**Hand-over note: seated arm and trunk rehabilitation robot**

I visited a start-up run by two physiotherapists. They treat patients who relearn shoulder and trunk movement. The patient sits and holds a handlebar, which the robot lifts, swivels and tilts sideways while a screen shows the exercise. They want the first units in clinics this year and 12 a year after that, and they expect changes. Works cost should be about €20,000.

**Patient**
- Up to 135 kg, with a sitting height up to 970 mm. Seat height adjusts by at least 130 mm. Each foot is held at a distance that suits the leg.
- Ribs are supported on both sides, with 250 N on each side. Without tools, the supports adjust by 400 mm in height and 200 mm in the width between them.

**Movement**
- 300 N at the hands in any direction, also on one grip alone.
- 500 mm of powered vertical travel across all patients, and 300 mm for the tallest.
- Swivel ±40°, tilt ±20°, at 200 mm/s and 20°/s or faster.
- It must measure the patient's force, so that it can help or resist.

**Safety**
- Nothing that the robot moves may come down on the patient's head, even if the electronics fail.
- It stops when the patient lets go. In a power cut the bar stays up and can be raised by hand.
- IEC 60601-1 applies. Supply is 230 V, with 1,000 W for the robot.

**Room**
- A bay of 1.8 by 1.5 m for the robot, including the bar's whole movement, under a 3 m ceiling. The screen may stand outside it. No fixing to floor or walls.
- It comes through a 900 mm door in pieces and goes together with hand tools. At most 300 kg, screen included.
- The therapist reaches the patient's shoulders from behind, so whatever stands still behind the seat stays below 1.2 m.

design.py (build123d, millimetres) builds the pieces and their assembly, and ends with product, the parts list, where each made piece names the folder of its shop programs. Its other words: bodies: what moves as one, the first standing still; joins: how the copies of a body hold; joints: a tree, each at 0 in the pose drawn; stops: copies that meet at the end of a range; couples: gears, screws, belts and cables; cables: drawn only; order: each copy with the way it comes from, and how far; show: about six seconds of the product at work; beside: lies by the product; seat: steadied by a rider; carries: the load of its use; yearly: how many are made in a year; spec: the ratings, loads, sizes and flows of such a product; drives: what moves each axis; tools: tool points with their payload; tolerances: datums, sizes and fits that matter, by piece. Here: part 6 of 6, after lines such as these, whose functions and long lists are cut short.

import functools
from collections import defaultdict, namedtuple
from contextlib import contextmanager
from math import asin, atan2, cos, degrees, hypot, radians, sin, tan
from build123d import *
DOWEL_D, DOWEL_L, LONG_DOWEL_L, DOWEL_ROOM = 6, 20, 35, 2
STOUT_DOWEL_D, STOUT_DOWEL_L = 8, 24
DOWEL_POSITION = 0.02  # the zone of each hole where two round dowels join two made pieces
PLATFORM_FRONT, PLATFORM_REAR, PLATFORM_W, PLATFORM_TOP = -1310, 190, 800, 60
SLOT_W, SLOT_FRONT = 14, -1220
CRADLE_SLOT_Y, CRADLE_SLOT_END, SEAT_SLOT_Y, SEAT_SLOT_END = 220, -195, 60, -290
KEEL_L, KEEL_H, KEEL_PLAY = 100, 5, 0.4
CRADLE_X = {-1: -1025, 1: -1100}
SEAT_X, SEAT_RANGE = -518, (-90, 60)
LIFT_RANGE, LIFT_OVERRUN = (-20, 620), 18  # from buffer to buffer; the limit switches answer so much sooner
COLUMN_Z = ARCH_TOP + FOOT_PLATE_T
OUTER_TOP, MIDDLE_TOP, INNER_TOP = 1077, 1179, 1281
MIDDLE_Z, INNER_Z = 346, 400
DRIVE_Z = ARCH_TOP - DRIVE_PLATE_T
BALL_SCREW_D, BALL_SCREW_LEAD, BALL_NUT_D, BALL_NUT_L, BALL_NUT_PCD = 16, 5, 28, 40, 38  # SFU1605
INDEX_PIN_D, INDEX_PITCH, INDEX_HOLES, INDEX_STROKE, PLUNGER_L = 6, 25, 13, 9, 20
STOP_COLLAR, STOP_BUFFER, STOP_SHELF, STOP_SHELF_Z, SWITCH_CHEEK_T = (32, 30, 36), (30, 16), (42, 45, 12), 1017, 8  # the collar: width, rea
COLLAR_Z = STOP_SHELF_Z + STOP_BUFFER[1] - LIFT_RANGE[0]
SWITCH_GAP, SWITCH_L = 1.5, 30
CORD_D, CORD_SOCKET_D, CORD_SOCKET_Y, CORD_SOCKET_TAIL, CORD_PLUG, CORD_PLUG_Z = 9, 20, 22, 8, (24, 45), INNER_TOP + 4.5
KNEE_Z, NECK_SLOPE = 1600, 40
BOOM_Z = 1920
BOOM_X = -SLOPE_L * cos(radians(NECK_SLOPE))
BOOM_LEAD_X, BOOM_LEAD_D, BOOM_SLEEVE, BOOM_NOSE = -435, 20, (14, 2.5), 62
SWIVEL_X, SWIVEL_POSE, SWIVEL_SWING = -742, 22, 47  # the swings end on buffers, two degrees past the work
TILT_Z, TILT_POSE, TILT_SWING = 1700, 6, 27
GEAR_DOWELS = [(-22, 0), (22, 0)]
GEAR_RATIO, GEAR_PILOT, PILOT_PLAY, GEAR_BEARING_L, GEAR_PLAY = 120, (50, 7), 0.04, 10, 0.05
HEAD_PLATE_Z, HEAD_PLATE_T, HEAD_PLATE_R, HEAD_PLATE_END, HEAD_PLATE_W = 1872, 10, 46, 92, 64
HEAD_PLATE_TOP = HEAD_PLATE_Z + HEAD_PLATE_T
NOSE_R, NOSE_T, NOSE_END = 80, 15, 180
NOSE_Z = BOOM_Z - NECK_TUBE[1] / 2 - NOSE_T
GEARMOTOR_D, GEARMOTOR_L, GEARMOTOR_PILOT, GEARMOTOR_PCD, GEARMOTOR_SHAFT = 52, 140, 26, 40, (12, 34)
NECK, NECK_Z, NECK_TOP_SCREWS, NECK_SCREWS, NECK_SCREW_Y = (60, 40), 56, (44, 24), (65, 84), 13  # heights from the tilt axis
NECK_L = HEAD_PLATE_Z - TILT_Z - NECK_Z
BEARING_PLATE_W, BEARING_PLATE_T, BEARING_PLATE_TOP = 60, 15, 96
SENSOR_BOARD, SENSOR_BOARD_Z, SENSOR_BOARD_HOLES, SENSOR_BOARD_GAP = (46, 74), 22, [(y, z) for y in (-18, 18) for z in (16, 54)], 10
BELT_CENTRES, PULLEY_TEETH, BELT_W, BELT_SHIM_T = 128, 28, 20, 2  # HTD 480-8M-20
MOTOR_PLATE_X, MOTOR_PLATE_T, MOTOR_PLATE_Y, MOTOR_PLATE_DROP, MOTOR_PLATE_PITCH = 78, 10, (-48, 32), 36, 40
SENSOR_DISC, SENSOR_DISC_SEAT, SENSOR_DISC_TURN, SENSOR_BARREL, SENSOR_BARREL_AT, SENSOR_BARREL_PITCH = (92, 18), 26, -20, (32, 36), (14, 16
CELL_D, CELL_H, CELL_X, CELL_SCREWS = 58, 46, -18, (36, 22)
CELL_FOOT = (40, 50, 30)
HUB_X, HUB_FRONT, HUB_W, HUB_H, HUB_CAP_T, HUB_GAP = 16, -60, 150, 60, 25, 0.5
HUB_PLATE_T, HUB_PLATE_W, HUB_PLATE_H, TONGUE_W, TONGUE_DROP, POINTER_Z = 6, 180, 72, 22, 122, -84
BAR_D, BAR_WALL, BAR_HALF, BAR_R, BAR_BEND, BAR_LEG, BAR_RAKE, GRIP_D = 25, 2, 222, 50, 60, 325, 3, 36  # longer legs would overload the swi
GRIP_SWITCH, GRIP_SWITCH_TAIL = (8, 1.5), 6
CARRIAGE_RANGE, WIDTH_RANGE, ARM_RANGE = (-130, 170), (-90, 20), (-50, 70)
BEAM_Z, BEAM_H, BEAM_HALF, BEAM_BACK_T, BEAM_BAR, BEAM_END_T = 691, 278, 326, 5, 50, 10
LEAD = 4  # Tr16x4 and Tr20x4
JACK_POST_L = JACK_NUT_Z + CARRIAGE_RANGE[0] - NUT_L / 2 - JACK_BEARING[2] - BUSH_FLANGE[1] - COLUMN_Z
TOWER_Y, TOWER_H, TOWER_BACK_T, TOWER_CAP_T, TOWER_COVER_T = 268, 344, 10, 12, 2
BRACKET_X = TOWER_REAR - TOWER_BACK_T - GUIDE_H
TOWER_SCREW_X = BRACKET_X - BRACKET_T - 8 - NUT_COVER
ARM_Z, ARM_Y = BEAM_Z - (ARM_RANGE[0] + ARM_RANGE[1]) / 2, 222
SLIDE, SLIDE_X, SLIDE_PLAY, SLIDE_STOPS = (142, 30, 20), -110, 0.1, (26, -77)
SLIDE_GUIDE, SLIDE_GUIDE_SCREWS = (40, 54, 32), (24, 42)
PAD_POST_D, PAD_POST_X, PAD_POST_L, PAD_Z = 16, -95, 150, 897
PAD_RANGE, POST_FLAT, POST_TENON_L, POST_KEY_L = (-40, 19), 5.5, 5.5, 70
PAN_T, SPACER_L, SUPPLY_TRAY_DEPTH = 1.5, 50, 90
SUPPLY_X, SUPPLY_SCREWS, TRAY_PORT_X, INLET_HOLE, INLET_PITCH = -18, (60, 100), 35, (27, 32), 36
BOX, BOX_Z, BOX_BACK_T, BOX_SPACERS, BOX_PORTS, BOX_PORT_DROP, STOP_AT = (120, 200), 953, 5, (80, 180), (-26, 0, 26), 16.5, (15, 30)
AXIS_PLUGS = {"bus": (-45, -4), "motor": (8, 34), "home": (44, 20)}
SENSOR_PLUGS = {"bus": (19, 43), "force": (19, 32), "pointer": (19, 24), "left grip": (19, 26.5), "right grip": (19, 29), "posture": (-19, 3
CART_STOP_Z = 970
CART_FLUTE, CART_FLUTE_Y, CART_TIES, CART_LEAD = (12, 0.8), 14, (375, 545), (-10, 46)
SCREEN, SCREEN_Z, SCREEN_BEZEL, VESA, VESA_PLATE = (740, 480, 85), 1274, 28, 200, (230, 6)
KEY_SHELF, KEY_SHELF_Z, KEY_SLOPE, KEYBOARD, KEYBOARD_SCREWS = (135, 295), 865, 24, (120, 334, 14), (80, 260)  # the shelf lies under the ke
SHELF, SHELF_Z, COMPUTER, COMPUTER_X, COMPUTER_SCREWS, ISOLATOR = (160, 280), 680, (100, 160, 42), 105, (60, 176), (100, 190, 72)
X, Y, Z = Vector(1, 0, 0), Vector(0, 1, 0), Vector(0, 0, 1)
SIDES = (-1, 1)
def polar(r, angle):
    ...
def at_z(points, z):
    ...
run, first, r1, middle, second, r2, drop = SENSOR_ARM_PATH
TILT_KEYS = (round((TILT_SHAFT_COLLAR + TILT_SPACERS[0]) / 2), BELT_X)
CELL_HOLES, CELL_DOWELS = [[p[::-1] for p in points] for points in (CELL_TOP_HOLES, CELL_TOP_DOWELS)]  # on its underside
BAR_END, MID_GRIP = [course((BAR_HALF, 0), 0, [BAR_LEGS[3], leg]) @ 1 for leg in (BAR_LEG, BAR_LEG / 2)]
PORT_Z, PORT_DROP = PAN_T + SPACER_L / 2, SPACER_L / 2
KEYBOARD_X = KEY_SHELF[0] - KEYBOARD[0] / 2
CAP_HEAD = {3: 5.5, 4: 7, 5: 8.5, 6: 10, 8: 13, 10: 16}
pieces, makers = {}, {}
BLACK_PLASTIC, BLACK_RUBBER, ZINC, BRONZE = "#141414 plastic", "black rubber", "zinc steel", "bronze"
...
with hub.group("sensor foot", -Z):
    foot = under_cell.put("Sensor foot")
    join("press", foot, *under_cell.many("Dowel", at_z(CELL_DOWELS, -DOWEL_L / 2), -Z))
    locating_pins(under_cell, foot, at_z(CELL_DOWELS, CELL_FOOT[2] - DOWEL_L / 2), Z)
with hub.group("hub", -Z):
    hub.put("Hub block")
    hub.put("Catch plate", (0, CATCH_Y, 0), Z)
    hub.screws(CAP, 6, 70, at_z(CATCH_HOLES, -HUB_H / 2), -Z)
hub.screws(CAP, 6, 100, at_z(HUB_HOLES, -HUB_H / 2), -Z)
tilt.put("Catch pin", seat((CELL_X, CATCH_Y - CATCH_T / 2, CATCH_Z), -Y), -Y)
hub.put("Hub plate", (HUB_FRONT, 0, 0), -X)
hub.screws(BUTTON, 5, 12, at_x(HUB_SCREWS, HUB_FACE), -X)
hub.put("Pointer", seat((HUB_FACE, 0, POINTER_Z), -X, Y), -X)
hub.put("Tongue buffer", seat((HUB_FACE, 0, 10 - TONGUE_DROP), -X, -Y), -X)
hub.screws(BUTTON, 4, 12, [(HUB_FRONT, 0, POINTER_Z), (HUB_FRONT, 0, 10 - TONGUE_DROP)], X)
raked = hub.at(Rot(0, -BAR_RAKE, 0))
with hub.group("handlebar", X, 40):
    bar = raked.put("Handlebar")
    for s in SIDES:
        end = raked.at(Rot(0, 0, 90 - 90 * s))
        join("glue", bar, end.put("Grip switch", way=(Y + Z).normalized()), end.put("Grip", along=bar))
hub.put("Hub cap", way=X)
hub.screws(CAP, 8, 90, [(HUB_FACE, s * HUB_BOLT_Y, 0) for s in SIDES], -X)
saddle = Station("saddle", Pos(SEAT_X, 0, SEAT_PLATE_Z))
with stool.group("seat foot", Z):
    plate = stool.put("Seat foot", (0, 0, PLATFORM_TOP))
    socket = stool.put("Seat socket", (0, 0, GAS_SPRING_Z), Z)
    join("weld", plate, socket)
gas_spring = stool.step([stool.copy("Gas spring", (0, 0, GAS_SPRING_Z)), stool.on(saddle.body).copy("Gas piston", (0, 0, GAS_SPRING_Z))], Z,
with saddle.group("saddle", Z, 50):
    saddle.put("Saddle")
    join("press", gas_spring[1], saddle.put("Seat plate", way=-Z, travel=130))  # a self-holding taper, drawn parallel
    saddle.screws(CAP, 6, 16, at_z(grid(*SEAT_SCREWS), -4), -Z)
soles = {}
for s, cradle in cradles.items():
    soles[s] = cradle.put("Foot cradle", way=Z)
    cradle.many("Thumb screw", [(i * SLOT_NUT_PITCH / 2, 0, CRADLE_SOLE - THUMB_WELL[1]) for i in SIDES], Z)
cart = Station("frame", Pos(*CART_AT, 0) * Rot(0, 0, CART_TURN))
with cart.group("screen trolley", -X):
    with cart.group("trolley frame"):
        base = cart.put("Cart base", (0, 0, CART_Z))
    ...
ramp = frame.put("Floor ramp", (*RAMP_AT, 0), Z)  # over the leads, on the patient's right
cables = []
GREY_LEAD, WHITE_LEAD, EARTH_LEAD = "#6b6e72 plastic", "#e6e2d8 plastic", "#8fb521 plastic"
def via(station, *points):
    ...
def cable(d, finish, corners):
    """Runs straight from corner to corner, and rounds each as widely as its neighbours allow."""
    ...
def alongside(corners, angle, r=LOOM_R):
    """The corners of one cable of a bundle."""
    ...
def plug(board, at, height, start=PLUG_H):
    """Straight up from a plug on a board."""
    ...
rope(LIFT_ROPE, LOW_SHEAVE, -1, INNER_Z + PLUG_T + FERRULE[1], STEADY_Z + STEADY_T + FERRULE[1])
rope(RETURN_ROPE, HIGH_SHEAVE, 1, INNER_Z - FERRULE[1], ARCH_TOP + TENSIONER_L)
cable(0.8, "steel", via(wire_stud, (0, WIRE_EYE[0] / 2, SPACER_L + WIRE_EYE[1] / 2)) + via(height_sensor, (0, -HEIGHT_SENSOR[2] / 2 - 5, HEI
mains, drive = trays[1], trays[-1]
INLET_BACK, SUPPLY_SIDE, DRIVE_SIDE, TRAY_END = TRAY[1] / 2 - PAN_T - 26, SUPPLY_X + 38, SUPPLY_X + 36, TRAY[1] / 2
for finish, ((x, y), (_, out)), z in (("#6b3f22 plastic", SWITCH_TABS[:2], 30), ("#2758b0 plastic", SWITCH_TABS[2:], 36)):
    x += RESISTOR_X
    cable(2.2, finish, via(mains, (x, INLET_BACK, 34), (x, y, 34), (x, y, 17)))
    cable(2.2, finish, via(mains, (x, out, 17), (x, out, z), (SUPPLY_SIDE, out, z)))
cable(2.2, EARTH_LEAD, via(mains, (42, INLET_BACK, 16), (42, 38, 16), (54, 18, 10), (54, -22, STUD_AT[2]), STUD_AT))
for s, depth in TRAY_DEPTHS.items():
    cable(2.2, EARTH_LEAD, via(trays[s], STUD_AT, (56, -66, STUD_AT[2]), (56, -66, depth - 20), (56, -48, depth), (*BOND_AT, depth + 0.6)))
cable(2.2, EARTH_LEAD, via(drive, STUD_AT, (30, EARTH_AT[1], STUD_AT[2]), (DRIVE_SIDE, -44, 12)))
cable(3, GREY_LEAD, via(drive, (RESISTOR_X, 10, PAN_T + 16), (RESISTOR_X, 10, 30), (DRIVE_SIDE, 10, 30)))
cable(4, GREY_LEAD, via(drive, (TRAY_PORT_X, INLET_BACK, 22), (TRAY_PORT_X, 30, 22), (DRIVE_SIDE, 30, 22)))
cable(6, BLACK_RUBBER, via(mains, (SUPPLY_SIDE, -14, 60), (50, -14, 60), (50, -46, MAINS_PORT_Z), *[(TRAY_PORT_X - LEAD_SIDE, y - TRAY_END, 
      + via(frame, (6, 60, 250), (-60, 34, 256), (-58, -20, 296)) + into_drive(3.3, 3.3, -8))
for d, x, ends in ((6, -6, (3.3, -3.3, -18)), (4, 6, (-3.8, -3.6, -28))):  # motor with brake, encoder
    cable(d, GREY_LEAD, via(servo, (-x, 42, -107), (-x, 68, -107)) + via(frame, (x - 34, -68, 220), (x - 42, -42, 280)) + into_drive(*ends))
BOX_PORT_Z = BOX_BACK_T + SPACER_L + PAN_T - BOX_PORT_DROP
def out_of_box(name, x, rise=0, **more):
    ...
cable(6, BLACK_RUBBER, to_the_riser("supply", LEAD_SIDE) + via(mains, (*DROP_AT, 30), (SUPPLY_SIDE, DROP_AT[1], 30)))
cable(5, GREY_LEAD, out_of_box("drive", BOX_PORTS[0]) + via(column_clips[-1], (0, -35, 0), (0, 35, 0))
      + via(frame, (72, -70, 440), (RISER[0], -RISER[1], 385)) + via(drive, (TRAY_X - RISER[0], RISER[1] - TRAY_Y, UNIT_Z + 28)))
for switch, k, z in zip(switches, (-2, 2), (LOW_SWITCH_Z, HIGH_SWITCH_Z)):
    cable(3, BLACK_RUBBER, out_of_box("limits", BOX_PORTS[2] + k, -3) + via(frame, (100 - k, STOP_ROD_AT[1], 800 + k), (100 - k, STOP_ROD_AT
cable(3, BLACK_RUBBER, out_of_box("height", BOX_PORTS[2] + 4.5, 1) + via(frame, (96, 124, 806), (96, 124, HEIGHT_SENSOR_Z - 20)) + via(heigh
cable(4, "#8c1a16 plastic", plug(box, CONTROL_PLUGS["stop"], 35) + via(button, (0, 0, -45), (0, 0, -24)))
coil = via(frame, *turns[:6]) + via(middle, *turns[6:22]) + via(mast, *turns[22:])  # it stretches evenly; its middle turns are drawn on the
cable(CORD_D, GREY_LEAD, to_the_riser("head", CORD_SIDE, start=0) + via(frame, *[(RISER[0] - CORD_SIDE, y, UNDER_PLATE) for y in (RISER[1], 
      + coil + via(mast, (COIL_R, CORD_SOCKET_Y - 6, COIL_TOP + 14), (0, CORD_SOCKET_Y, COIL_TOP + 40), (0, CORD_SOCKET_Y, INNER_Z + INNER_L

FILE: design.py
# Through mast and boom
neck = via(mast, (0, CORD_SOCKET_Y, CORD_PLUG_Z + CORD_PLUG[1]), (0, CORD_SOCKET_Y, KNEE_Z), (BOOM_X + 6, 0, BOOM_Z - 7), *[(BOOM_LEAD_X, 0, BOOM_Z + z) for z in (-7, 17, 70)])
GEARMOTOR_PLUG = [(0, GEARMOTOR_D / 2 + 4 + k, -127) for k in (36, 0)]


def out_of_axis_box(axis, name, y, reach, rise=0):
    z = BOX_PORT_Z + rise
    return plug(axis_boards[axis], AXIS_PLUGS[name], z) + via(axis_boards[axis], (42, y, z), (reach, y, z))


def sensor_plug(name, out):
    x, y = SENSOR_PLUGS[name]
    return via(front, (-x, y, SENSOR_BOARD_GAP - 3), (-x - out * (1 if x > 0 else -1), y, SENSOR_BOARD_GAP - 3))


def to_the_neck(y, r, angle, eye):
    """Down outside the stop pegs, then in a slack bow to the clip, which is near the swivel's axis."""
    return via(nose, (150, y, BOOM_Z + 15), *[(*polar(r, angle), z) for z in (BOOM_Z + 15, HEAD_PLATE_Z - 34)]) + via(neck_clip, (eye, 38, 0), (eye, -24, 0))


for axis, angle, reach in (("tilt", 0, 106), ("swivel", 120, 120)):
    cable(6, GREY_LEAD, alongside(neck, angle) + via(mast, (BOOM_LEAD_X + reach - 120, reach, BOOM_Z + 70)) + out_of_axis_box(axis, "bus", -4, reach)[::-1])
cable(4, GREY_LEAD, alongside(neck, 240) + via(mast, (BOOM_LEAD_X, 114, BOOM_Z + 56)) + to_the_neck(115, 104, 106, 3.5) + via(axle, (-45, 48, 96)) + sensor_plug("bus", 32)[::-1])
cable(7, GREY_LEAD, out_of_axis_box("swivel", "motor", 3.5, 106) + via(nose, (115, 106, BOOM_Z + 130)) + via(swivel_drive, *GEARMOTOR_PLUG))
cable(7, GREY_LEAD, out_of_axis_box("tilt", "motor", 3.5, 106) + to_the_neck(106, 95, 100, -2) + via(axle, (46, 50, 82), (160, 66, BELT_CENTRES)) + via(tilt_drive, *GEARMOTOR_PLUG))
cable(3, BLACK_RUBBER, out_of_axis_box("swivel", "home", 0, 106, -5.5) + via(home, (4, 50, BOOM_Z + 48), (0, 0, BOOM_Z + 25), (0, 0, HEAD_PLATE_TOP + SWITCH_GAP + SWITCH_L)))

# Head
cable(3, BLACK_RUBBER, sensor_plug("force", 42) + via(tilt, (-45, 70, -40)) + via(cell, *[(0, CELL_D / 2 + k, -CELL_H / 2) for k in (36, 8)]))


def to_the_hub(name, k):
    return sensor_plug(name, 26 + k) + via(tilt, (-45, 50 + k, -50), (-36, 38 + k, -116)) + via(hub, (-24, 32 + k, 36))


cable(2, BLACK_RUBBER, to_the_hub("pointer", 0) + via(hub, (40, 20, 42), (40, 20, -44), (HUB_FRONT + 4, 0, -44), (HUB_FRONT + 4, 6, POINTER_Z + 20),
      (HUB_FRONT + 2, 22, POINTER_Z), (HUB_FACE - 11, 22, POINTER_Z), (HUB_FACE - 11, 11, POINTER_Z)))
for s in SIDES:
    round_the_hub = via(hub, (0, 80, 36)) if s > 0 else via(hub, (4, 32, 40), (30, -30, 36), (30, -82, 26))
    twin = to_the_hub(f"{SIDE_NAMES[s]} grip", 4.5 + 1.5 * s) + round_the_hub + via(raked, *[(0, s * y, BAR_D / 2 + 1) for y in (110, BAR_HALF - GRIP_SWITCH_TAIL)])
    for finish, angle in ((WHITE_LEAD, 0), (GREY_LEAD, 180)):
        cable(1.5, finish, alongside(twin[::-1], angle, 0.75))
cable(3, GREY_LEAD, sensor_plug("posture", 24) + via(axle, (-43, -43, 96), (0, -27, 140), (60, -44, 160), (84, -58, BELT_CENTRES + 10)) + via(arc, (34, -9, -28))
      + via(dish, *[(SENSOR_BARREL_AT[0] + i, SENSOR_BARREL_AT[1] + SENSOR_BARREL[0] / 2 + k, -16) for i, k in ((-8, 50), (0, 20), (0, 0))]))

# The white leads, along the platform and over the floor: the bus to the computer, and the stop button by the keyboard
REAR, FLOOR = -COMPUTER[0] / 2, 2.6
FLOOR_RUN = [(-2545, PLATFORM_W / 2 + 35)]  # straight under the ramp, then to the trolley
cable(5, WHITE_LEAD, via(drive, (TRAY_PORT_X, TRAY_END - PAN_T - 12, PORT_Z), (TRAY_PORT_X, TRAY_END + 28, PORT_Z), (TRAY_PORT_X, TRAY_END + 28, -30))
      + via(frame, (-62, -100, 240), (-62, 150, PLATFORM_TOP + FLOOR), (-62, PLATFORM_W / 2 + 35, PLATFORM_TOP + FLOOR), (-160, PLATFORM_W / 2 + 35, FLOOR), *at_z(FLOOR_RUN, FLOOR))
      + via(cart, (-160, 120, FLOOR), (-120, 40, 150), (*CART_LEAD, 220), (*CART_LEAD, SHELF_Z + 22)) + via(computer, (REAR, 46, 20)))
cable(5, WHITE_LEAD, out_of_box("trolley stop", BOX_PORTS[2], 3) + via(frame, (70, 104, 620), (0, 130, 480)) + via(foot_clip, (0, -50, 0), (0, 40, 0))
      + via(frame, (-150, 284, 338), (-310, PLATFORM_W / 2 + 53, FLOOR), *[(x - 8, y + 18, FLOOR) for x, y in FLOOR_RUN])
      + via(cart, (-175, 120, FLOOR), (-100, 0, FLOOR), (0, 0, FLOOR), (0, 0, CART_STOP_Z)) + via(cart_stop, (0, 0, -24)))
cable(5, BLACK_RUBBER, via(computer, (REAR, -52, 20), (-125, -52, 20)) + via(screen, (-22, -52, -260), (25, -52, -210), (25, -52, 60 - SCREEN[1] / 2)))  # video
cable(5, BLACK_RUBBER, via(computer, (REAR, -64, -40), (-128, -64, -40)) + via(screen, (-24, -64, -260), (25, -64, -210), (25, -64, 60 - SCREEN[1] / 2)))
cable(5, BLACK_RUBBER, via(computer, (REAR, 70, -40), (-125, 70, -40), (-125, 70, 20), (REAR, 70, 20)))
cable(3, BLACK_RUBBER, via(keys, (KEYBOARD_X - KEYBOARD[0] / 2, 58, 5), (-22, 58, 5)) + via(computer, (-125, 58, 20), (REAR, 58, 20)))


# ================================================================ joints
def joint(name, kind, on, moves, at, axis, span=None, **more):
    return {"name": name, "type": kind, "on": on, "moves": moves, "at": list(at), "axis": list(axis), **({"range": list(span)} if span else {}), **more}


def ends_of(name, span, low, high):
    return [{"joint": name, "at": at, "between": list(pair)} for at, pair in zip(span, (low, high))]


def screwed(slide, screw, nut, spindle, lead=LEAD):
    return {"follows": screw, "drive": slide, "ratio": -360 / lead, "between": [spindle, nut], "unit": True}


UP = (0, 0, 1)
SWIVEL_RANGE, TILT_RANGE = [s * SWIVEL_SWING - SWIVEL_POSE for s in SIDES], [s * TILT_SWING - TILT_POSE for s in SIDES]
REACH_RANGE = [s * (SLIDE_GUIDE[0] + CAP_HEAD[4]) / -2 - x for s, x in zip(SIDES, SLIDE_STOPS)]
STOP_RAISE = (INDEX_HOLES - 1) * INDEX_PITCH
COLLAR_RANGE = (LIFT_RANGE[0] - STOP_RAISE, INNER_TOP - COLLAR_Z - STOP_COLLAR[2])
joints = [
    joint("lift", "slide", "frame", mast.body, (0, 0, INNER_Z), UP, LIFT_RANGE),  # the inner stage slides in the middle one; its travel is counted from the frame
    joint("lift middle", "slide", "frame", middle.body, (0, 0, MIDDLE_Z), UP, [v / 2 for v in LIFT_RANGE]),
    joint("lift rotor", "hinge", "frame", rotor.body, (0, 0, DRIVE_Z - 8), UP),
    joint("lower stop", "slide", mast.body, collar.body, collar.point(0, 0, STOP_COLLAR[2] / 2), UP, COLLAR_RANGE, holds_by=[index_plunger[1], stop_rod],
          after={"lift": STOP_RAISE, "index pin": INDEX_STROKE}),
    joint("index pin", "slide", collar.body, "index pin", plunger.point(0, 0, -PLUNGER_L / 2), (0, 1, 0), (0, INDEX_STROKE)),
    joint("swivel", "hinge", mast.body, swivel.body, nose.point(0, 0, NOSE_Z + NOSE_T), UP, SWIVEL_RANGE),
    joint("swivel rotor", "hinge", mast.body, swivel_rotor.body, nose.point(0, 0, LANTERN_Z), UP),
    joint("tilt", "hinge", swivel.body, tilt.body, tilt.point(0, 0, 0), tilt.way(X), TILT_RANGE),
    joint("tilt input", "hinge", swivel.body, lower.body, lower.point(TILT_KEYS[0], 0, 0), lower.way(X)),
    joint("tilt rotor", "hinge", swivel.body, upper.body, upper.point(MOTOR_PLATE_X + MOTOR_PLATE_T, 0, 0), upper.way(X)),
    joint("carriage", "slide", "frame", carriage.body, carriage.point(0, 0, 0), UP, CARRIAGE_RANGE, holds_by=[jack_nut, jack_screw]),
    joint("jack screw", "hinge", "frame", jack.body, jack.point(0, 0, COLUMN_Z + JACK_POST_L), UP),
    joint("width screw", "hinge", carriage.body, width.body, width.point(0, 0, 0), (0, -1, 0)),
    joint("seat", "slide", "frame", saddle.body, saddle.point(0, 0, -150), UP, SEAT_RANGE, holds_by=gas_spring),  # slackened, its foot also slides in the deck's slots
]
stops = [
    *ends_of("lift", LIFT_RANGE, (nut_plate, lift_buffer), (nut_plate, rod_buffers[0])),
    *ends_of("lower stop", COLLAR_RANGE, (stop_collar, stop_buffer), (stop_collar, flange)),
    *ends_of("index pin", (0, INDEX_STROKE), index_plunger, index_plunger),
    *ends_of("swivel", SWIVEL_RANGE, *((head_plate, peg) for peg in stop_pegs)),
    *ends_of("tilt", TILT_RANGE, *((link, buffer) for buffer in tilt_buffers)),
    *ends_of("carriage", CARRIAGE_RANGE, (jack_nut, jack_washer), (jack_nut, jack_knob)),
    *ends_of("seat", SEAT_RANGE, gas_spring, gas_spring),
]
couples = [
    screwed("lift", "lift rotor", ball_nut, ball_screw, BALL_SCREW_LEAD),
    {"follows": "lift middle", "drive": "lift", "ratio": 0.5, "cable": True, "between": [sheaves[0], nut_plate]},
    {"follows": "swivel rotor", "drive": "swivel", "ratio": -GEAR_RATIO, "between": swivel_gear, "unit": True},
    {"follows": "tilt input", "drive": "tilt", "ratio": -GEAR_RATIO, "between": tilt_gear, "unit": True},
    {"follows": "tilt rotor", "drive": "tilt input", "between": [upper_pulley, lower_pulley], "belt": belt},
    screwed("carriage", "jack screw", jack_nut, jack_screw),
    screwed("left width", "width screw", width_nuts[0], width_screw),
    {"follows": "right width", "drive": "width screw", "ratio": -LEAD / 360, "between": [width_nuts[1], width_screw], "unit": True},
]
for k, (s, limb) in enumerate(limbs.items()):
    side, slide, reach = SIDE_NAMES[s], limb["slide"], KEEL_L / 2
    slot = (SLOT_FRONT + reach - CRADLE_X[s], CRADLE_SLOT_END - reach - CRADLE_X[s])
    joints += [
        joint(f"{side} width", "slide", carriage.body, f"{side} tower", towers[s].point(0, 0, 0), (0, s, 0), WIDTH_RANGE, holds_by=[width_nuts[k], width_screw]),
        joint(f"{side} arm height", "slide", f"{side} tower", f"{side} arm", (BRACKET_X, s * TOWER_Y, ARM_Z), UP, ARM_RANGE, holds_by=[limb["nut"], limb["screw"]]),
        joint(f"{side} tower screw", "hinge", f"{side} tower", f"{side} tower screw", (TOWER_SCREW_X, s * TOWER_Y, BEAM_Z), UP),
        joint(f"{side} pad", "hinge", f"{side} arm", f"{side} trolley", limb["centre"], (0, 0, -s), TROLLEY_RANGE, holds_by=[limb["brake"], limb["rail"]]),
        joint(f"{side} pad reach", "slide", f"{side} trolley", slide.body, slide.point(0, 0, SLIDE[2] / 2), slide.way(X), REACH_RANGE, holds_by=limb["slide_clamp"]),
        joint(f"{side} pad height", "slide", slide.body, f"{side} pad post", slide.point(PAD_POST_X, 0, SLIDE[2] / 2), UP, PAD_RANGE, holds_by=limb["post_clamp"]),
        joint(f"{side} foot", "slide", "frame", f"{side} cradle", (CRADLE_X[s], s * CRADLE_SLOT_Y, PLATFORM_TOP), (1, 0, 0), slot, holds_by=[soles[s], deck]),
    ]
    stops += [
        *ends_of(f"{side} width", WIDTH_RANGE, (width_nuts[k], width_screw), (width_nuts[k], width_shims[k])),
        *ends_of(f"{side} arm height", ARM_RANGE, *((limb["bracket"], cap) for cap in limb["caps"])),
        *ends_of(f"{side} pad", TROLLEY_RANGE, *((limb["spine"], buffer) for buffer in limb["buffers"][::-1])),
        *ends_of(f"{side} pad reach", REACH_RANGE, *((screw, limb["guide"]) for screw in limb["stop_screws"])),
        *ends_of(f"{side} pad height", PAD_RANGE, limb["post_clamp"], limb["post_clamp"]),
        *ends_of(f"{side} foot", slot, (soles[s], deck), (soles[s], deck)),
    ]
    couples.append(screwed(f"{side} arm height", f"{side} tower screw", limb["nut"], limb["screw"]))
FITTING = {"left pad": -25, "right pad": -25, "left arm height": 30, "right arm height": 30, "left width": -20, "left foot": 120, "right foot": 195}  # set by hand for a patient


def close_dowels(*points):
    """points: on the axes of the holes."""
    return {"general": "ISO 2768-mK", "features": [{"at": list(p), "position": DOWEL_POSITION} for p in points]}


tolerances = {
    "Head plate": close_dowels(*at_z(GEAR_DOWELS, HEAD_PLATE_T / 2)),
    "Head neck": close_dowels(*at_z(GEAR_DOWELS, NECK_L - DOWEL_D), *[(NECK[0] / 2 - STOUT_DOWEL_D, 0, z - NECK_Z) for z in NECK_SCREWS]),
    "Bearing plate": close_dowels(*[(0, y, BEARING_PLATE_T / 2) for y in NECK_SCREWS]),
    "Sensor foot": close_dowels(*at_z(CELL_DOWELS, CELL_FOOT[2] / 2)),
    "Hub block": close_dowels(*[(CELL_X - HUB_X, y, HUB_H / 2 - DOWEL_D) for _, y in CELL_DOWELS]),
}

def copies(name):
    shape = makers[name]()
    if "bought" in pieces[name] and (threads := [b for b in shape.bores if b.kind in ("tap", "stud")]):
        pieces[name]["threads"] = [{"male": b.kind == "stud", "d": b.d, "pitch": b.pitch, "from": numbers(b.at), "to": numbers(Vector(b.at) + Vector(b.way) * b.depth)} for b in threads]
    return [place * shape for place in places[name]]


if __name__ == "__main__":
    assembly = Compound(children=[
        *copies("Side rail"),  # Side rail
        *copies("End rail"),  # End rail
        *copies("Cross rail"),  # Cross rail
        *copies("Bearer"),  # Bearer
        *copies("Slot channel"),  # Slot channel
        *copies("Foot boss"),  # Foot boss
        *copies("Base plate"),  # Base plate
        *copies("Deck"),  # Deck
        *copies("Slot nut"),  # Slot nut
        *copies("Foot cradle"),  # Foot cradle
        *copies("Seat foot"),  # Seat foot
        *copies("Seat socket"),  # Seat socket
        *copies("Arch shoe"),  # Arch shoe
        *copies("Arch leg"),  # Arch leg
        *copies("Arch slope"),  # Arch slope
        *copies("Arch top"),  # Arch top
        *copies("Arch sleeve"),  # Arch sleeve
        *copies("Foot plate"),  # Foot plate
        *copies("Outer stage"),  # Outer stage
        *copies("Stay"),  # Stay
        *copies("Stay wing"),  # Stay wing
        *copies("Jack post"),  # Jack post
        *copies("Stop shelf"),  # Stop shelf
        *copies("Switch cheek"),  # Switch cheek
        *copies("Mast rib"),  # Mast rib
        *copies("Knee gusset"),  # Knee gusset
        *copies("Knee strap"),  # Knee strap
        *copies("Boom gusset"),  # Boom gusset
        *copies("Boom strap"),  # Boom strap
        *copies("Boom sleeve"),  # Boom sleeve
        *copies("Arm rib"),  # Arm rib
        *copies("Arm end"),  # Arm end
        *copies("Pad arm"),  # Pad arm
        *copies("Pad back"),  # Pad back
        *copies("Middle stage"),  # Middle stage
        *copies("Inner stage"),  # Inner stage
        *copies("Stage cap"),  # Stage cap
        *copies("Mast flange"),  # Mast flange
        *copies("Mast"),  # Mast
        *copies("Boom slope"),  # Boom slope
        *copies("Boom"),  # Boom
        *copies("Arm rail"),  # Arm rail
        *copies("Arm web"),  # Arm web
        *copies("Arm bracket"),  # Arm bracket
        *copies("Handlebar"),  # Handlebar
        *copies("Safety link"),  # Safety link
        *copies("Slide pad"),  # Slide pad
        *copies("Nut plate"),  # Nut plate
        *copies("Drive plate"),  # Drive plate
        *copies("Steady rod"),  # Steady rod
        *copies("Box back"),  # Box back
        *copies("Swivel housing"),  # Swivel housing
        *copies("Catch plate"),  # Catch plate
        *copies("Sheave bar"),  # Sheave bar
        *copies("Sheave spacer"),  # Sheave spacer
        *copies("Stop rod"),  # Stop rod
        *copies("Stop collar"),  # Stop collar
        *copies("Drive housing"),  # Drive housing
        *copies("Steady plate"),  # Steady plate
        *copies("Steady glide"),  # Steady glide
        *copies("Motor lantern"),  # Motor lantern
        *copies("Head plate"),  # Head plate
        *copies("Head neck"),  # Head neck
        *copies("Bearing plate"),  # Bearing plate
        *copies("Sensor plate"),  # Sensor plate
        *copies("Motor plate"),  # Motor plate
        *copies("Tilt link"),  # Tilt link
        *copies("Sensor foot"),  # Sensor foot
        *copies("Nut spacer"),  # Nut spacer
        *copies("Jack bracket"),  # Jack bracket
        *copies("Slide guide"),  # Slide guide
        *copies("Boom saddle"),  # Boom saddle
        *copies("Axis box back"),  # Axis box back
        *copies("Head cheek"),  # Head cheek
        *copies("Hub block"),  # Hub block
        *copies("Hub cap"),  # Hub cap
        *copies("Hub plate"),  # Hub plate
        *copies("Beam back"),  # Beam back
        *copies("Beam bar"),  # Beam bar
        *copies("Beam end"),  # Beam end
        *copies("Tower back"),  # Tower back
        *copies("Tower cap"),  # Tower cap
        *copies("Trolley plate"),  # Trolley plate
        *copies("Trolley spine"),  # Trolley spine
        *copies("Outer skin"),  # Outer skin
        *copies("Inner skin"),  # Inner skin
        *copies("Axis box cover"),  # Axis box cover
        *copies("Tilt shaft"),  # Tilt shaft
        *copies("Pad shim"),  # Pad shim
        *copies("Lead conduit"),  # Lead conduit
        *copies("Belt shim"),  # Belt shim
        *copies("Sensor arm"),  # Sensor arm
        *copies("Pad slide"),  # Pad slide
        *copies("Pad post"),  # Pad post
        *copies("Sensor cap"),  # Sensor cap
        *copies("Sensor disc"),  # Sensor disc
        *copies("Pad cushion"),  # Pad cushion
        *copies("Tower cover"),  # Tower cover
        *copies("Hatch cover"),  # Hatch cover
        *copies("Tray"),  # Tray
        *copies("Supply tray"),  # Supply tray
        *copies("Box cover"),  # Box cover
        *copies("Control board"),  # Control board
        *copies("Axis board"),  # Axis board
        *copies("Sensor board"),  # Sensor board
        *copies("Cart base"),  # Cart base
        *copies("Cart post"),  # Cart post
        *copies("Cart gusset"),  # Cart gusset
        *copies("Cart rib"),  # Cart rib
        *copies("Screen plate"),  # Screen plate
        *copies("Shelf pad"),  # Shelf pad
        *copies("Keyboard shelf"),  # Keyboard shelf
        *copies("Computer shelf"),  # Computer shelf
        *copies("Nut M4"),  # Nut M4
        *copies("Nut M8"),  # Nut M8
        *copies("Nut M8x1"),  # Nut M8x1
        *copies("Locknut M6"),  # Locknut M6
        *copies("Locknut M8"),  # Locknut M8
        *copies("Locknut M10"),  # Locknut M10
        *copies("Shaft nut M12"),  # Shaft nut M12
        *copies("Lock washer"),  # Lock washer
        *copies("Earth lug"),  # Earth lug
        *copies("Post plug"),  # Post plug
        *copies("Washer M10"),  # Washer M10
        *copies("Washer M8"),  # Washer M8
        *copies("Wide washer"),  # Wide washer
        *copies("Rope ferrule"),  # Rope ferrule
        *copies("Rope tensioner"),  # Rope tensioner
        *copies("Grease nipple"),  # Grease nipple
        *copies("Hole plug"),  # Hole plug
        *copies("Shaft spacer"),  # Shaft spacer
        *copies("Shim 12"),  # Shim 12
        *copies("End shim"),  # End shim
        *copies("Jack bearing housing washer"),  # Jack bearing housing washer
        *copies("Jack bearing shaft washer"),  # Jack bearing shaft washer
        *copies("Steady bearing inner ring"),  # Steady bearing inner ring
        *copies("Steady bearing outer ring"),  # Steady bearing outer ring
        *copies("Nose bearing inner ring"),  # Nose bearing inner ring
        *copies("Nose bearing outer ring"),  # Nose bearing outer ring
        *copies("Shaft bearing inner ring"),  # Shaft bearing inner ring
        *copies("Shaft bearing outer ring"),  # Shaft bearing outer ring
        *copies("Thrust bearing inner ring"),  # Thrust bearing inner ring
        *copies("Thrust bearing outer ring"),  # Thrust bearing outer ring
        *copies("Dowel"),  # Dowel
        *copies("Long dowel"),  # Long dowel
        *copies("Stout dowel"),  # Stout dowel
        *copies("Diamond pin"),  # Diamond pin
        *copies("Long diamond pin"),  # Long diamond pin
        *copies("Catch pin"),  # Catch pin
        *copies("Thumb screw"),  # Thumb screw
        *copies("Magnet"),  # Magnet
        *copies("Key"),  # Key
        *copies("Screw key"),  # Screw key
        *copies("Post key"),  # Post key
        *copies("Flanged bush"),  # Flanged bush
        *copies("Jack collar"),  # Jack collar
        *copies("Long spacer"),  # Long spacer
        *copies("Supply spacer"),  # Supply spacer
        *copies("Buffer spacer"),  # Buffer spacer
        *copies("Board spacer"),  # Board spacer
        *copies("Sensor board spacer"),  # Sensor board spacer
        *copies("Sheet grommet"),  # Sheet grommet
        *copies("Tube grommet"),  # Tube grommet
        *copies("Plate grommet"),  # Plate grommet
        *copies("Cable clip 5"),  # Cable clip 5
        *copies("Cable clip 11"),  # Cable clip 11
        *copies("Cable clip 15"),  # Cable clip 15
        *copies("Loom tie"),  # Loom tie
        *copies("Tray tie"),  # Tray tie
        *copies("Post tie"),  # Post tie
        *copies("Levelling foot"),  # Levelling foot
        *copies("Lift buffer"),  # Lift buffer
        *copies("Tilt buffer"),  # Tilt buffer
        *copies("Rod buffer"),  # Rod buffer
        *copies("Stop buffer"),  # Stop buffer
        *copies("Index plunger"),  # Index plunger
        *copies("Index pin"),  # Index pin
        *copies("Disc peg"),  # Disc peg
        *copies("Stop peg"),  # Stop peg
        *copies("Trolley buffer"),  # Trolley buffer
        *copies("Clamp knob"),  # Clamp knob
        *copies("Brake knob"),  # Brake knob
        *copies("Link knob"),  # Link knob
        *copies("Lock knob"),  # Lock knob
        *copies("Jack knob"),  # Jack knob
        *copies("Handwheel"),  # Handwheel
        *copies("Column rail"),  # Column rail
        *copies("Beam rail"),  # Beam rail
        *copies("Guide block"),  # Guide block
        *copies("Tower rail"),  # Tower rail
        *copies("Wide guide block"),  # Wide guide block
        *copies("Jack screw"),  # Jack screw
        *copies("Jack nut"),  # Jack nut
        *copies("Width screw"),  # Width screw
        *copies("Width nut"),  # Width nut
        *copies("Tower screw"),  # Tower screw
        *copies("Tower nut"),  # Tower nut
        *copies("Ball screw"),  # Ball screw
        *copies("Ball nut"),  # Ball nut
        *copies("Coupling"),  # Coupling
        *copies("Sheave"),  # Sheave
        *copies("Roller"),  # Roller
        *copies("Lift servo"),  # Lift servo
        *copies("Lift rotor"),  # Lift rotor
        *copies("Swivel reducer"),  # Swivel reducer
        *copies("Swivel reducer flange"),  # Swivel reducer flange
        *copies("Swivel wave generator"),  # Swivel wave generator
        *copies("Tilt reducer"),  # Tilt reducer
        *copies("Tilt reducer flange"),  # Tilt reducer flange
        *copies("Tilt wave generator"),  # Tilt wave generator
        *copies("Gearmotor"),  # Gearmotor
        *copies("Gearmotor shaft"),  # Gearmotor shaft
        *copies("Pulley"),  # Pulley
        *copies("Belt"),  # Belt
        *copies("Force sensor"),  # Force sensor
        *copies("Posture sensor"),  # Posture sensor
        *copies("Pointer"),  # Pointer
        *copies("Tongue buffer"),  # Tongue buffer
        *copies("Limit switch"),  # Limit switch
        *copies("Collar switch"),  # Collar switch
        *copies("Height sensor"),  # Height sensor
        *copies("Wire eye"),  # Wire eye
        *copies("Grip switch"),  # Grip switch
        *copies("Cord bush"),  # Cord bush
        *copies("Lead bush"),  # Lead bush
        *copies("Cord socket"),  # Cord socket
        *copies("Socket nut"),  # Socket nut
        *copies("Cable gland"),  # Cable gland
        *copies("Gland nut"),  # Gland nut
        *copies("Cord plug"),  # Cord plug
        *copies("Supply"),  # Supply
        *copies("Servo drive"),  # Servo drive
        *copies("Brake resistor"),  # Brake resistor
        *copies("Mains inlet"),  # Mains inlet
        *copies("Mains switch"),  # Mains switch
        *copies("Bus socket"),  # Bus socket
        *copies("Stop button"),  # Stop button
        *copies("Stop nut"),  # Stop nut
        *copies("Gas spring"),  # Gas spring
        *copies("Gas piston"),  # Gas piston
        *copies("Seat plate"),  # Seat plate
        *copies("Saddle"),  # Saddle
        *copies("Grip"),  # Grip
        *copies("Castor"),  # Castor
        *copies("Castor wheel"),  # Castor wheel
        *copies("Screen"),  # Screen
        *copies("Screen panel"),  # Screen panel
        *copies("Keyboard"),  # Keyboard
        *copies("Computer"),  # Computer
        *copies("Isolator"),  # Isolator
        *copies("Floor ramp"),  # Floor ramp
        *copies("Countersunk screw M4x10"),  # Countersunk screw M4x10
        *copies("Cap screw M8x25"),  # Cap screw M8x25
        *copies("Set screw M6x6"),  # Set screw M6x6
        *copies("Countersunk screw M6x20"),  # Countersunk screw M6x20
        *copies("Cap screw M5x20"),  # Cap screw M5x20
        *copies("Cap screw M5x16"),  # Cap screw M5x16
        *copies("Set screw M5x6"),  # Set screw M5x6
        *copies("Set screw M5x8"),  # Set screw M5x8
        *copies("Button screw M5x20"),  # Button screw M5x20
        *copies("Button screw M5x12"),  # Button screw M5x12
        *copies("Cap screw M6x20"),  # Cap screw M6x20
        *copies("Cap screw M8x20"),  # Cap screw M8x20
        *copies("Countersunk screw M4x12"),  # Countersunk screw M4x12
        *copies("Set screw M3x3"),  # Set screw M3x3
        *copies("Countersunk screw M5x20"),  # Countersunk screw M5x20
        *copies("Button screw M4x8"),  # Button screw M4x8
        *copies("Cap screw M4x35"),  # Cap screw M4x35
        *copies("Cap screw M3x10"),  # Cap screw M3x10
        *copies("Countersunk screw M3x8"),  # Countersunk screw M3x8
        *copies("Countersunk screw M6x65"),  # Countersunk screw M6x65
        *copies("Cap screw M5x60"),  # Cap screw M5x60
        *copies("Set screw M6x8"),  # Set screw M6x8
        *copies("Button screw M3x6"),  # Button screw M3x6
        *copies("Button screw M4x12"),  # Button screw M4x12
        *copies("Bolt M10x70"),  # Bolt M10x70
        *copies("Button screw M4x6"),  # Button screw M4x6
        *copies("Cap screw M3x12"),  # Cap screw M3x12
        *copies("Countersunk screw M3x14"),  # Countersunk screw M3x14
        *copies("Countersunk screw M5x40"),  # Countersunk screw M5x40
        *copies("Cap screw M4x12"),  # Cap screw M4x12
        *copies("Cap screw M5x40"),  # Cap screw M5x40
        *copies("Button screw M4x10"),  # Button screw M4x10
        *copies("Cap screw M4x6"),  # Cap screw M4x6
        *copies("Cap screw M8x16"),  # Cap screw M8x16
        *copies("Cap screw M5x45"),  # Cap screw M5x45
        *copies("Countersunk screw M6x25"),  # Countersunk screw M6x25
        *copies("Set screw M5x10"),  # Set screw M5x10
        *copies("Countersunk screw M5x25"),  # Countersunk screw M5x25
        *copies("Countersunk screw M6x30"),  # Countersunk screw M6x30
        *copies("Set screw M5x5"),  # Set screw M5x5
        *copies("Cap screw M3x25"),  # Cap screw M3x25
        *copies("Cap screw M5x30"),  # Cap screw M5x30
        *copies("Cap screw M6x16"),  # Cap screw M6x16
        *copies("Cap screw M8x110"),  # Cap screw M8x110
        *copies("Countersunk screw M4x25"),  # Countersunk screw M4x25
        *copies("Cap screw M6x70"),  # Cap screw M6x70
        *copies("Cap screw M6x100"),  # Cap screw M6x100
        *copies("Cap screw M8x90"),  # Cap screw M8x90
        *copies("Button screw M4x16"),  # Button screw M4x16
    ])

product = {
    "name": "Seated upper-limb and trunk rehabilitation robot",
    "yearly": 12,
    "pieces": pieces,
    "bodies": bodies,
    "joins": joins,
    "joints": joints,
    "stops": stops,
    "couples": couples,
    "drives": [
        # 1.27 N m on a lead of 5 mm at 90%, 3,000 rpm; the servo drive limits the peak to twice that
        {"joint": "lift", "by": lift_motor, "rated": 1430, "peak": 2860, "speed": 250, "brake": True},
        # 0.227 N m at 4 A, x 7 at 90%, x 120 at 70%, 3,360 rpm; the axis board limits the peak to 7.2 A. At full tilt 300 N on one grip asks 137 N m,
        # on its very end 177. The brake slips at about 270 N m, under the reducer's momentary 395 and the force sensor's overload.
        {"joint": "swivel", "by": swivel_motor, "rated": 120, "peak": 216, "speed": 24, "brake": True},
        {"joint": "tilt", "by": tilt_motor, "rated": 120, "peak": 216, "speed": 24, "brake": True},
    ],
    "tools": [{"on": bar, "at": raked.point(0, 0, MID_GRIP.Y), "payload_kg": 30}],  # between the hands
    "cables": cables,
    "order": order,
    "tolerances": tolerances,
    "beside": [base, ramp],
    "carries": [{"on": ["Saddle-1"], "newtons": 1350}, {"on": [bar], "newtons": 300}],
    "seat": "Saddle-1",
    # The lower stop is set so that the head's lowest point, the tongue, stays 25 above the patient's crown: from 1,371 above the floor to 1,671,
    # where a 970 mm sitter on the raised saddle asks 1,573. Buffer and limit switch then end the stroke there, and the controller learns the place from the switch.
    # The controller also reads the carriage's height, takes the pads as set at their highest on it, and keeps the grips' ends 30 above that in every pose.
    "show": [
        {"move": {"lift": 230, "swivel": -SWIVEL_POSE, "tilt": -TILT_POSE, "index pin": INDEX_STROKE, **FITTING}, "seconds": 1},
        {"move": {"lower stop": -4 * INDEX_PITCH}, "seconds": 0.3},
        {"move": {"index pin": 0, "lift": 100}, "seconds": 0.6},
        {"move": {"lift": 360, "swivel": -25 - SWIVEL_POSE}, "seconds": 1.1},
        {"move": {"lift": 200, "swivel": -SWIVEL_POSE, "tilt": -18 - TILT_POSE}, "seconds": 1.1},
        {"move": {"tilt": 18 - TILT_POSE}, "seconds": 1.5},
        {"move": {"lift": 100, "swivel": 0, "tilt": 0}, "seconds": 1},
    ],
    # The mass is an estimate: 215 kg for the robot, 30 kg for the screen trolley and 1 kg for the floor ramp
    "spec": {"grams": 246000, "volts": 230, "watts": 1000,
             "loads": [{"on": bar, "newtons": 300, "way": way, "at": raked.point(0, MID_GRIP.X, MID_GRIP.Y)} for way in ([0, 0, -1], [1, 0, 0])]},
}
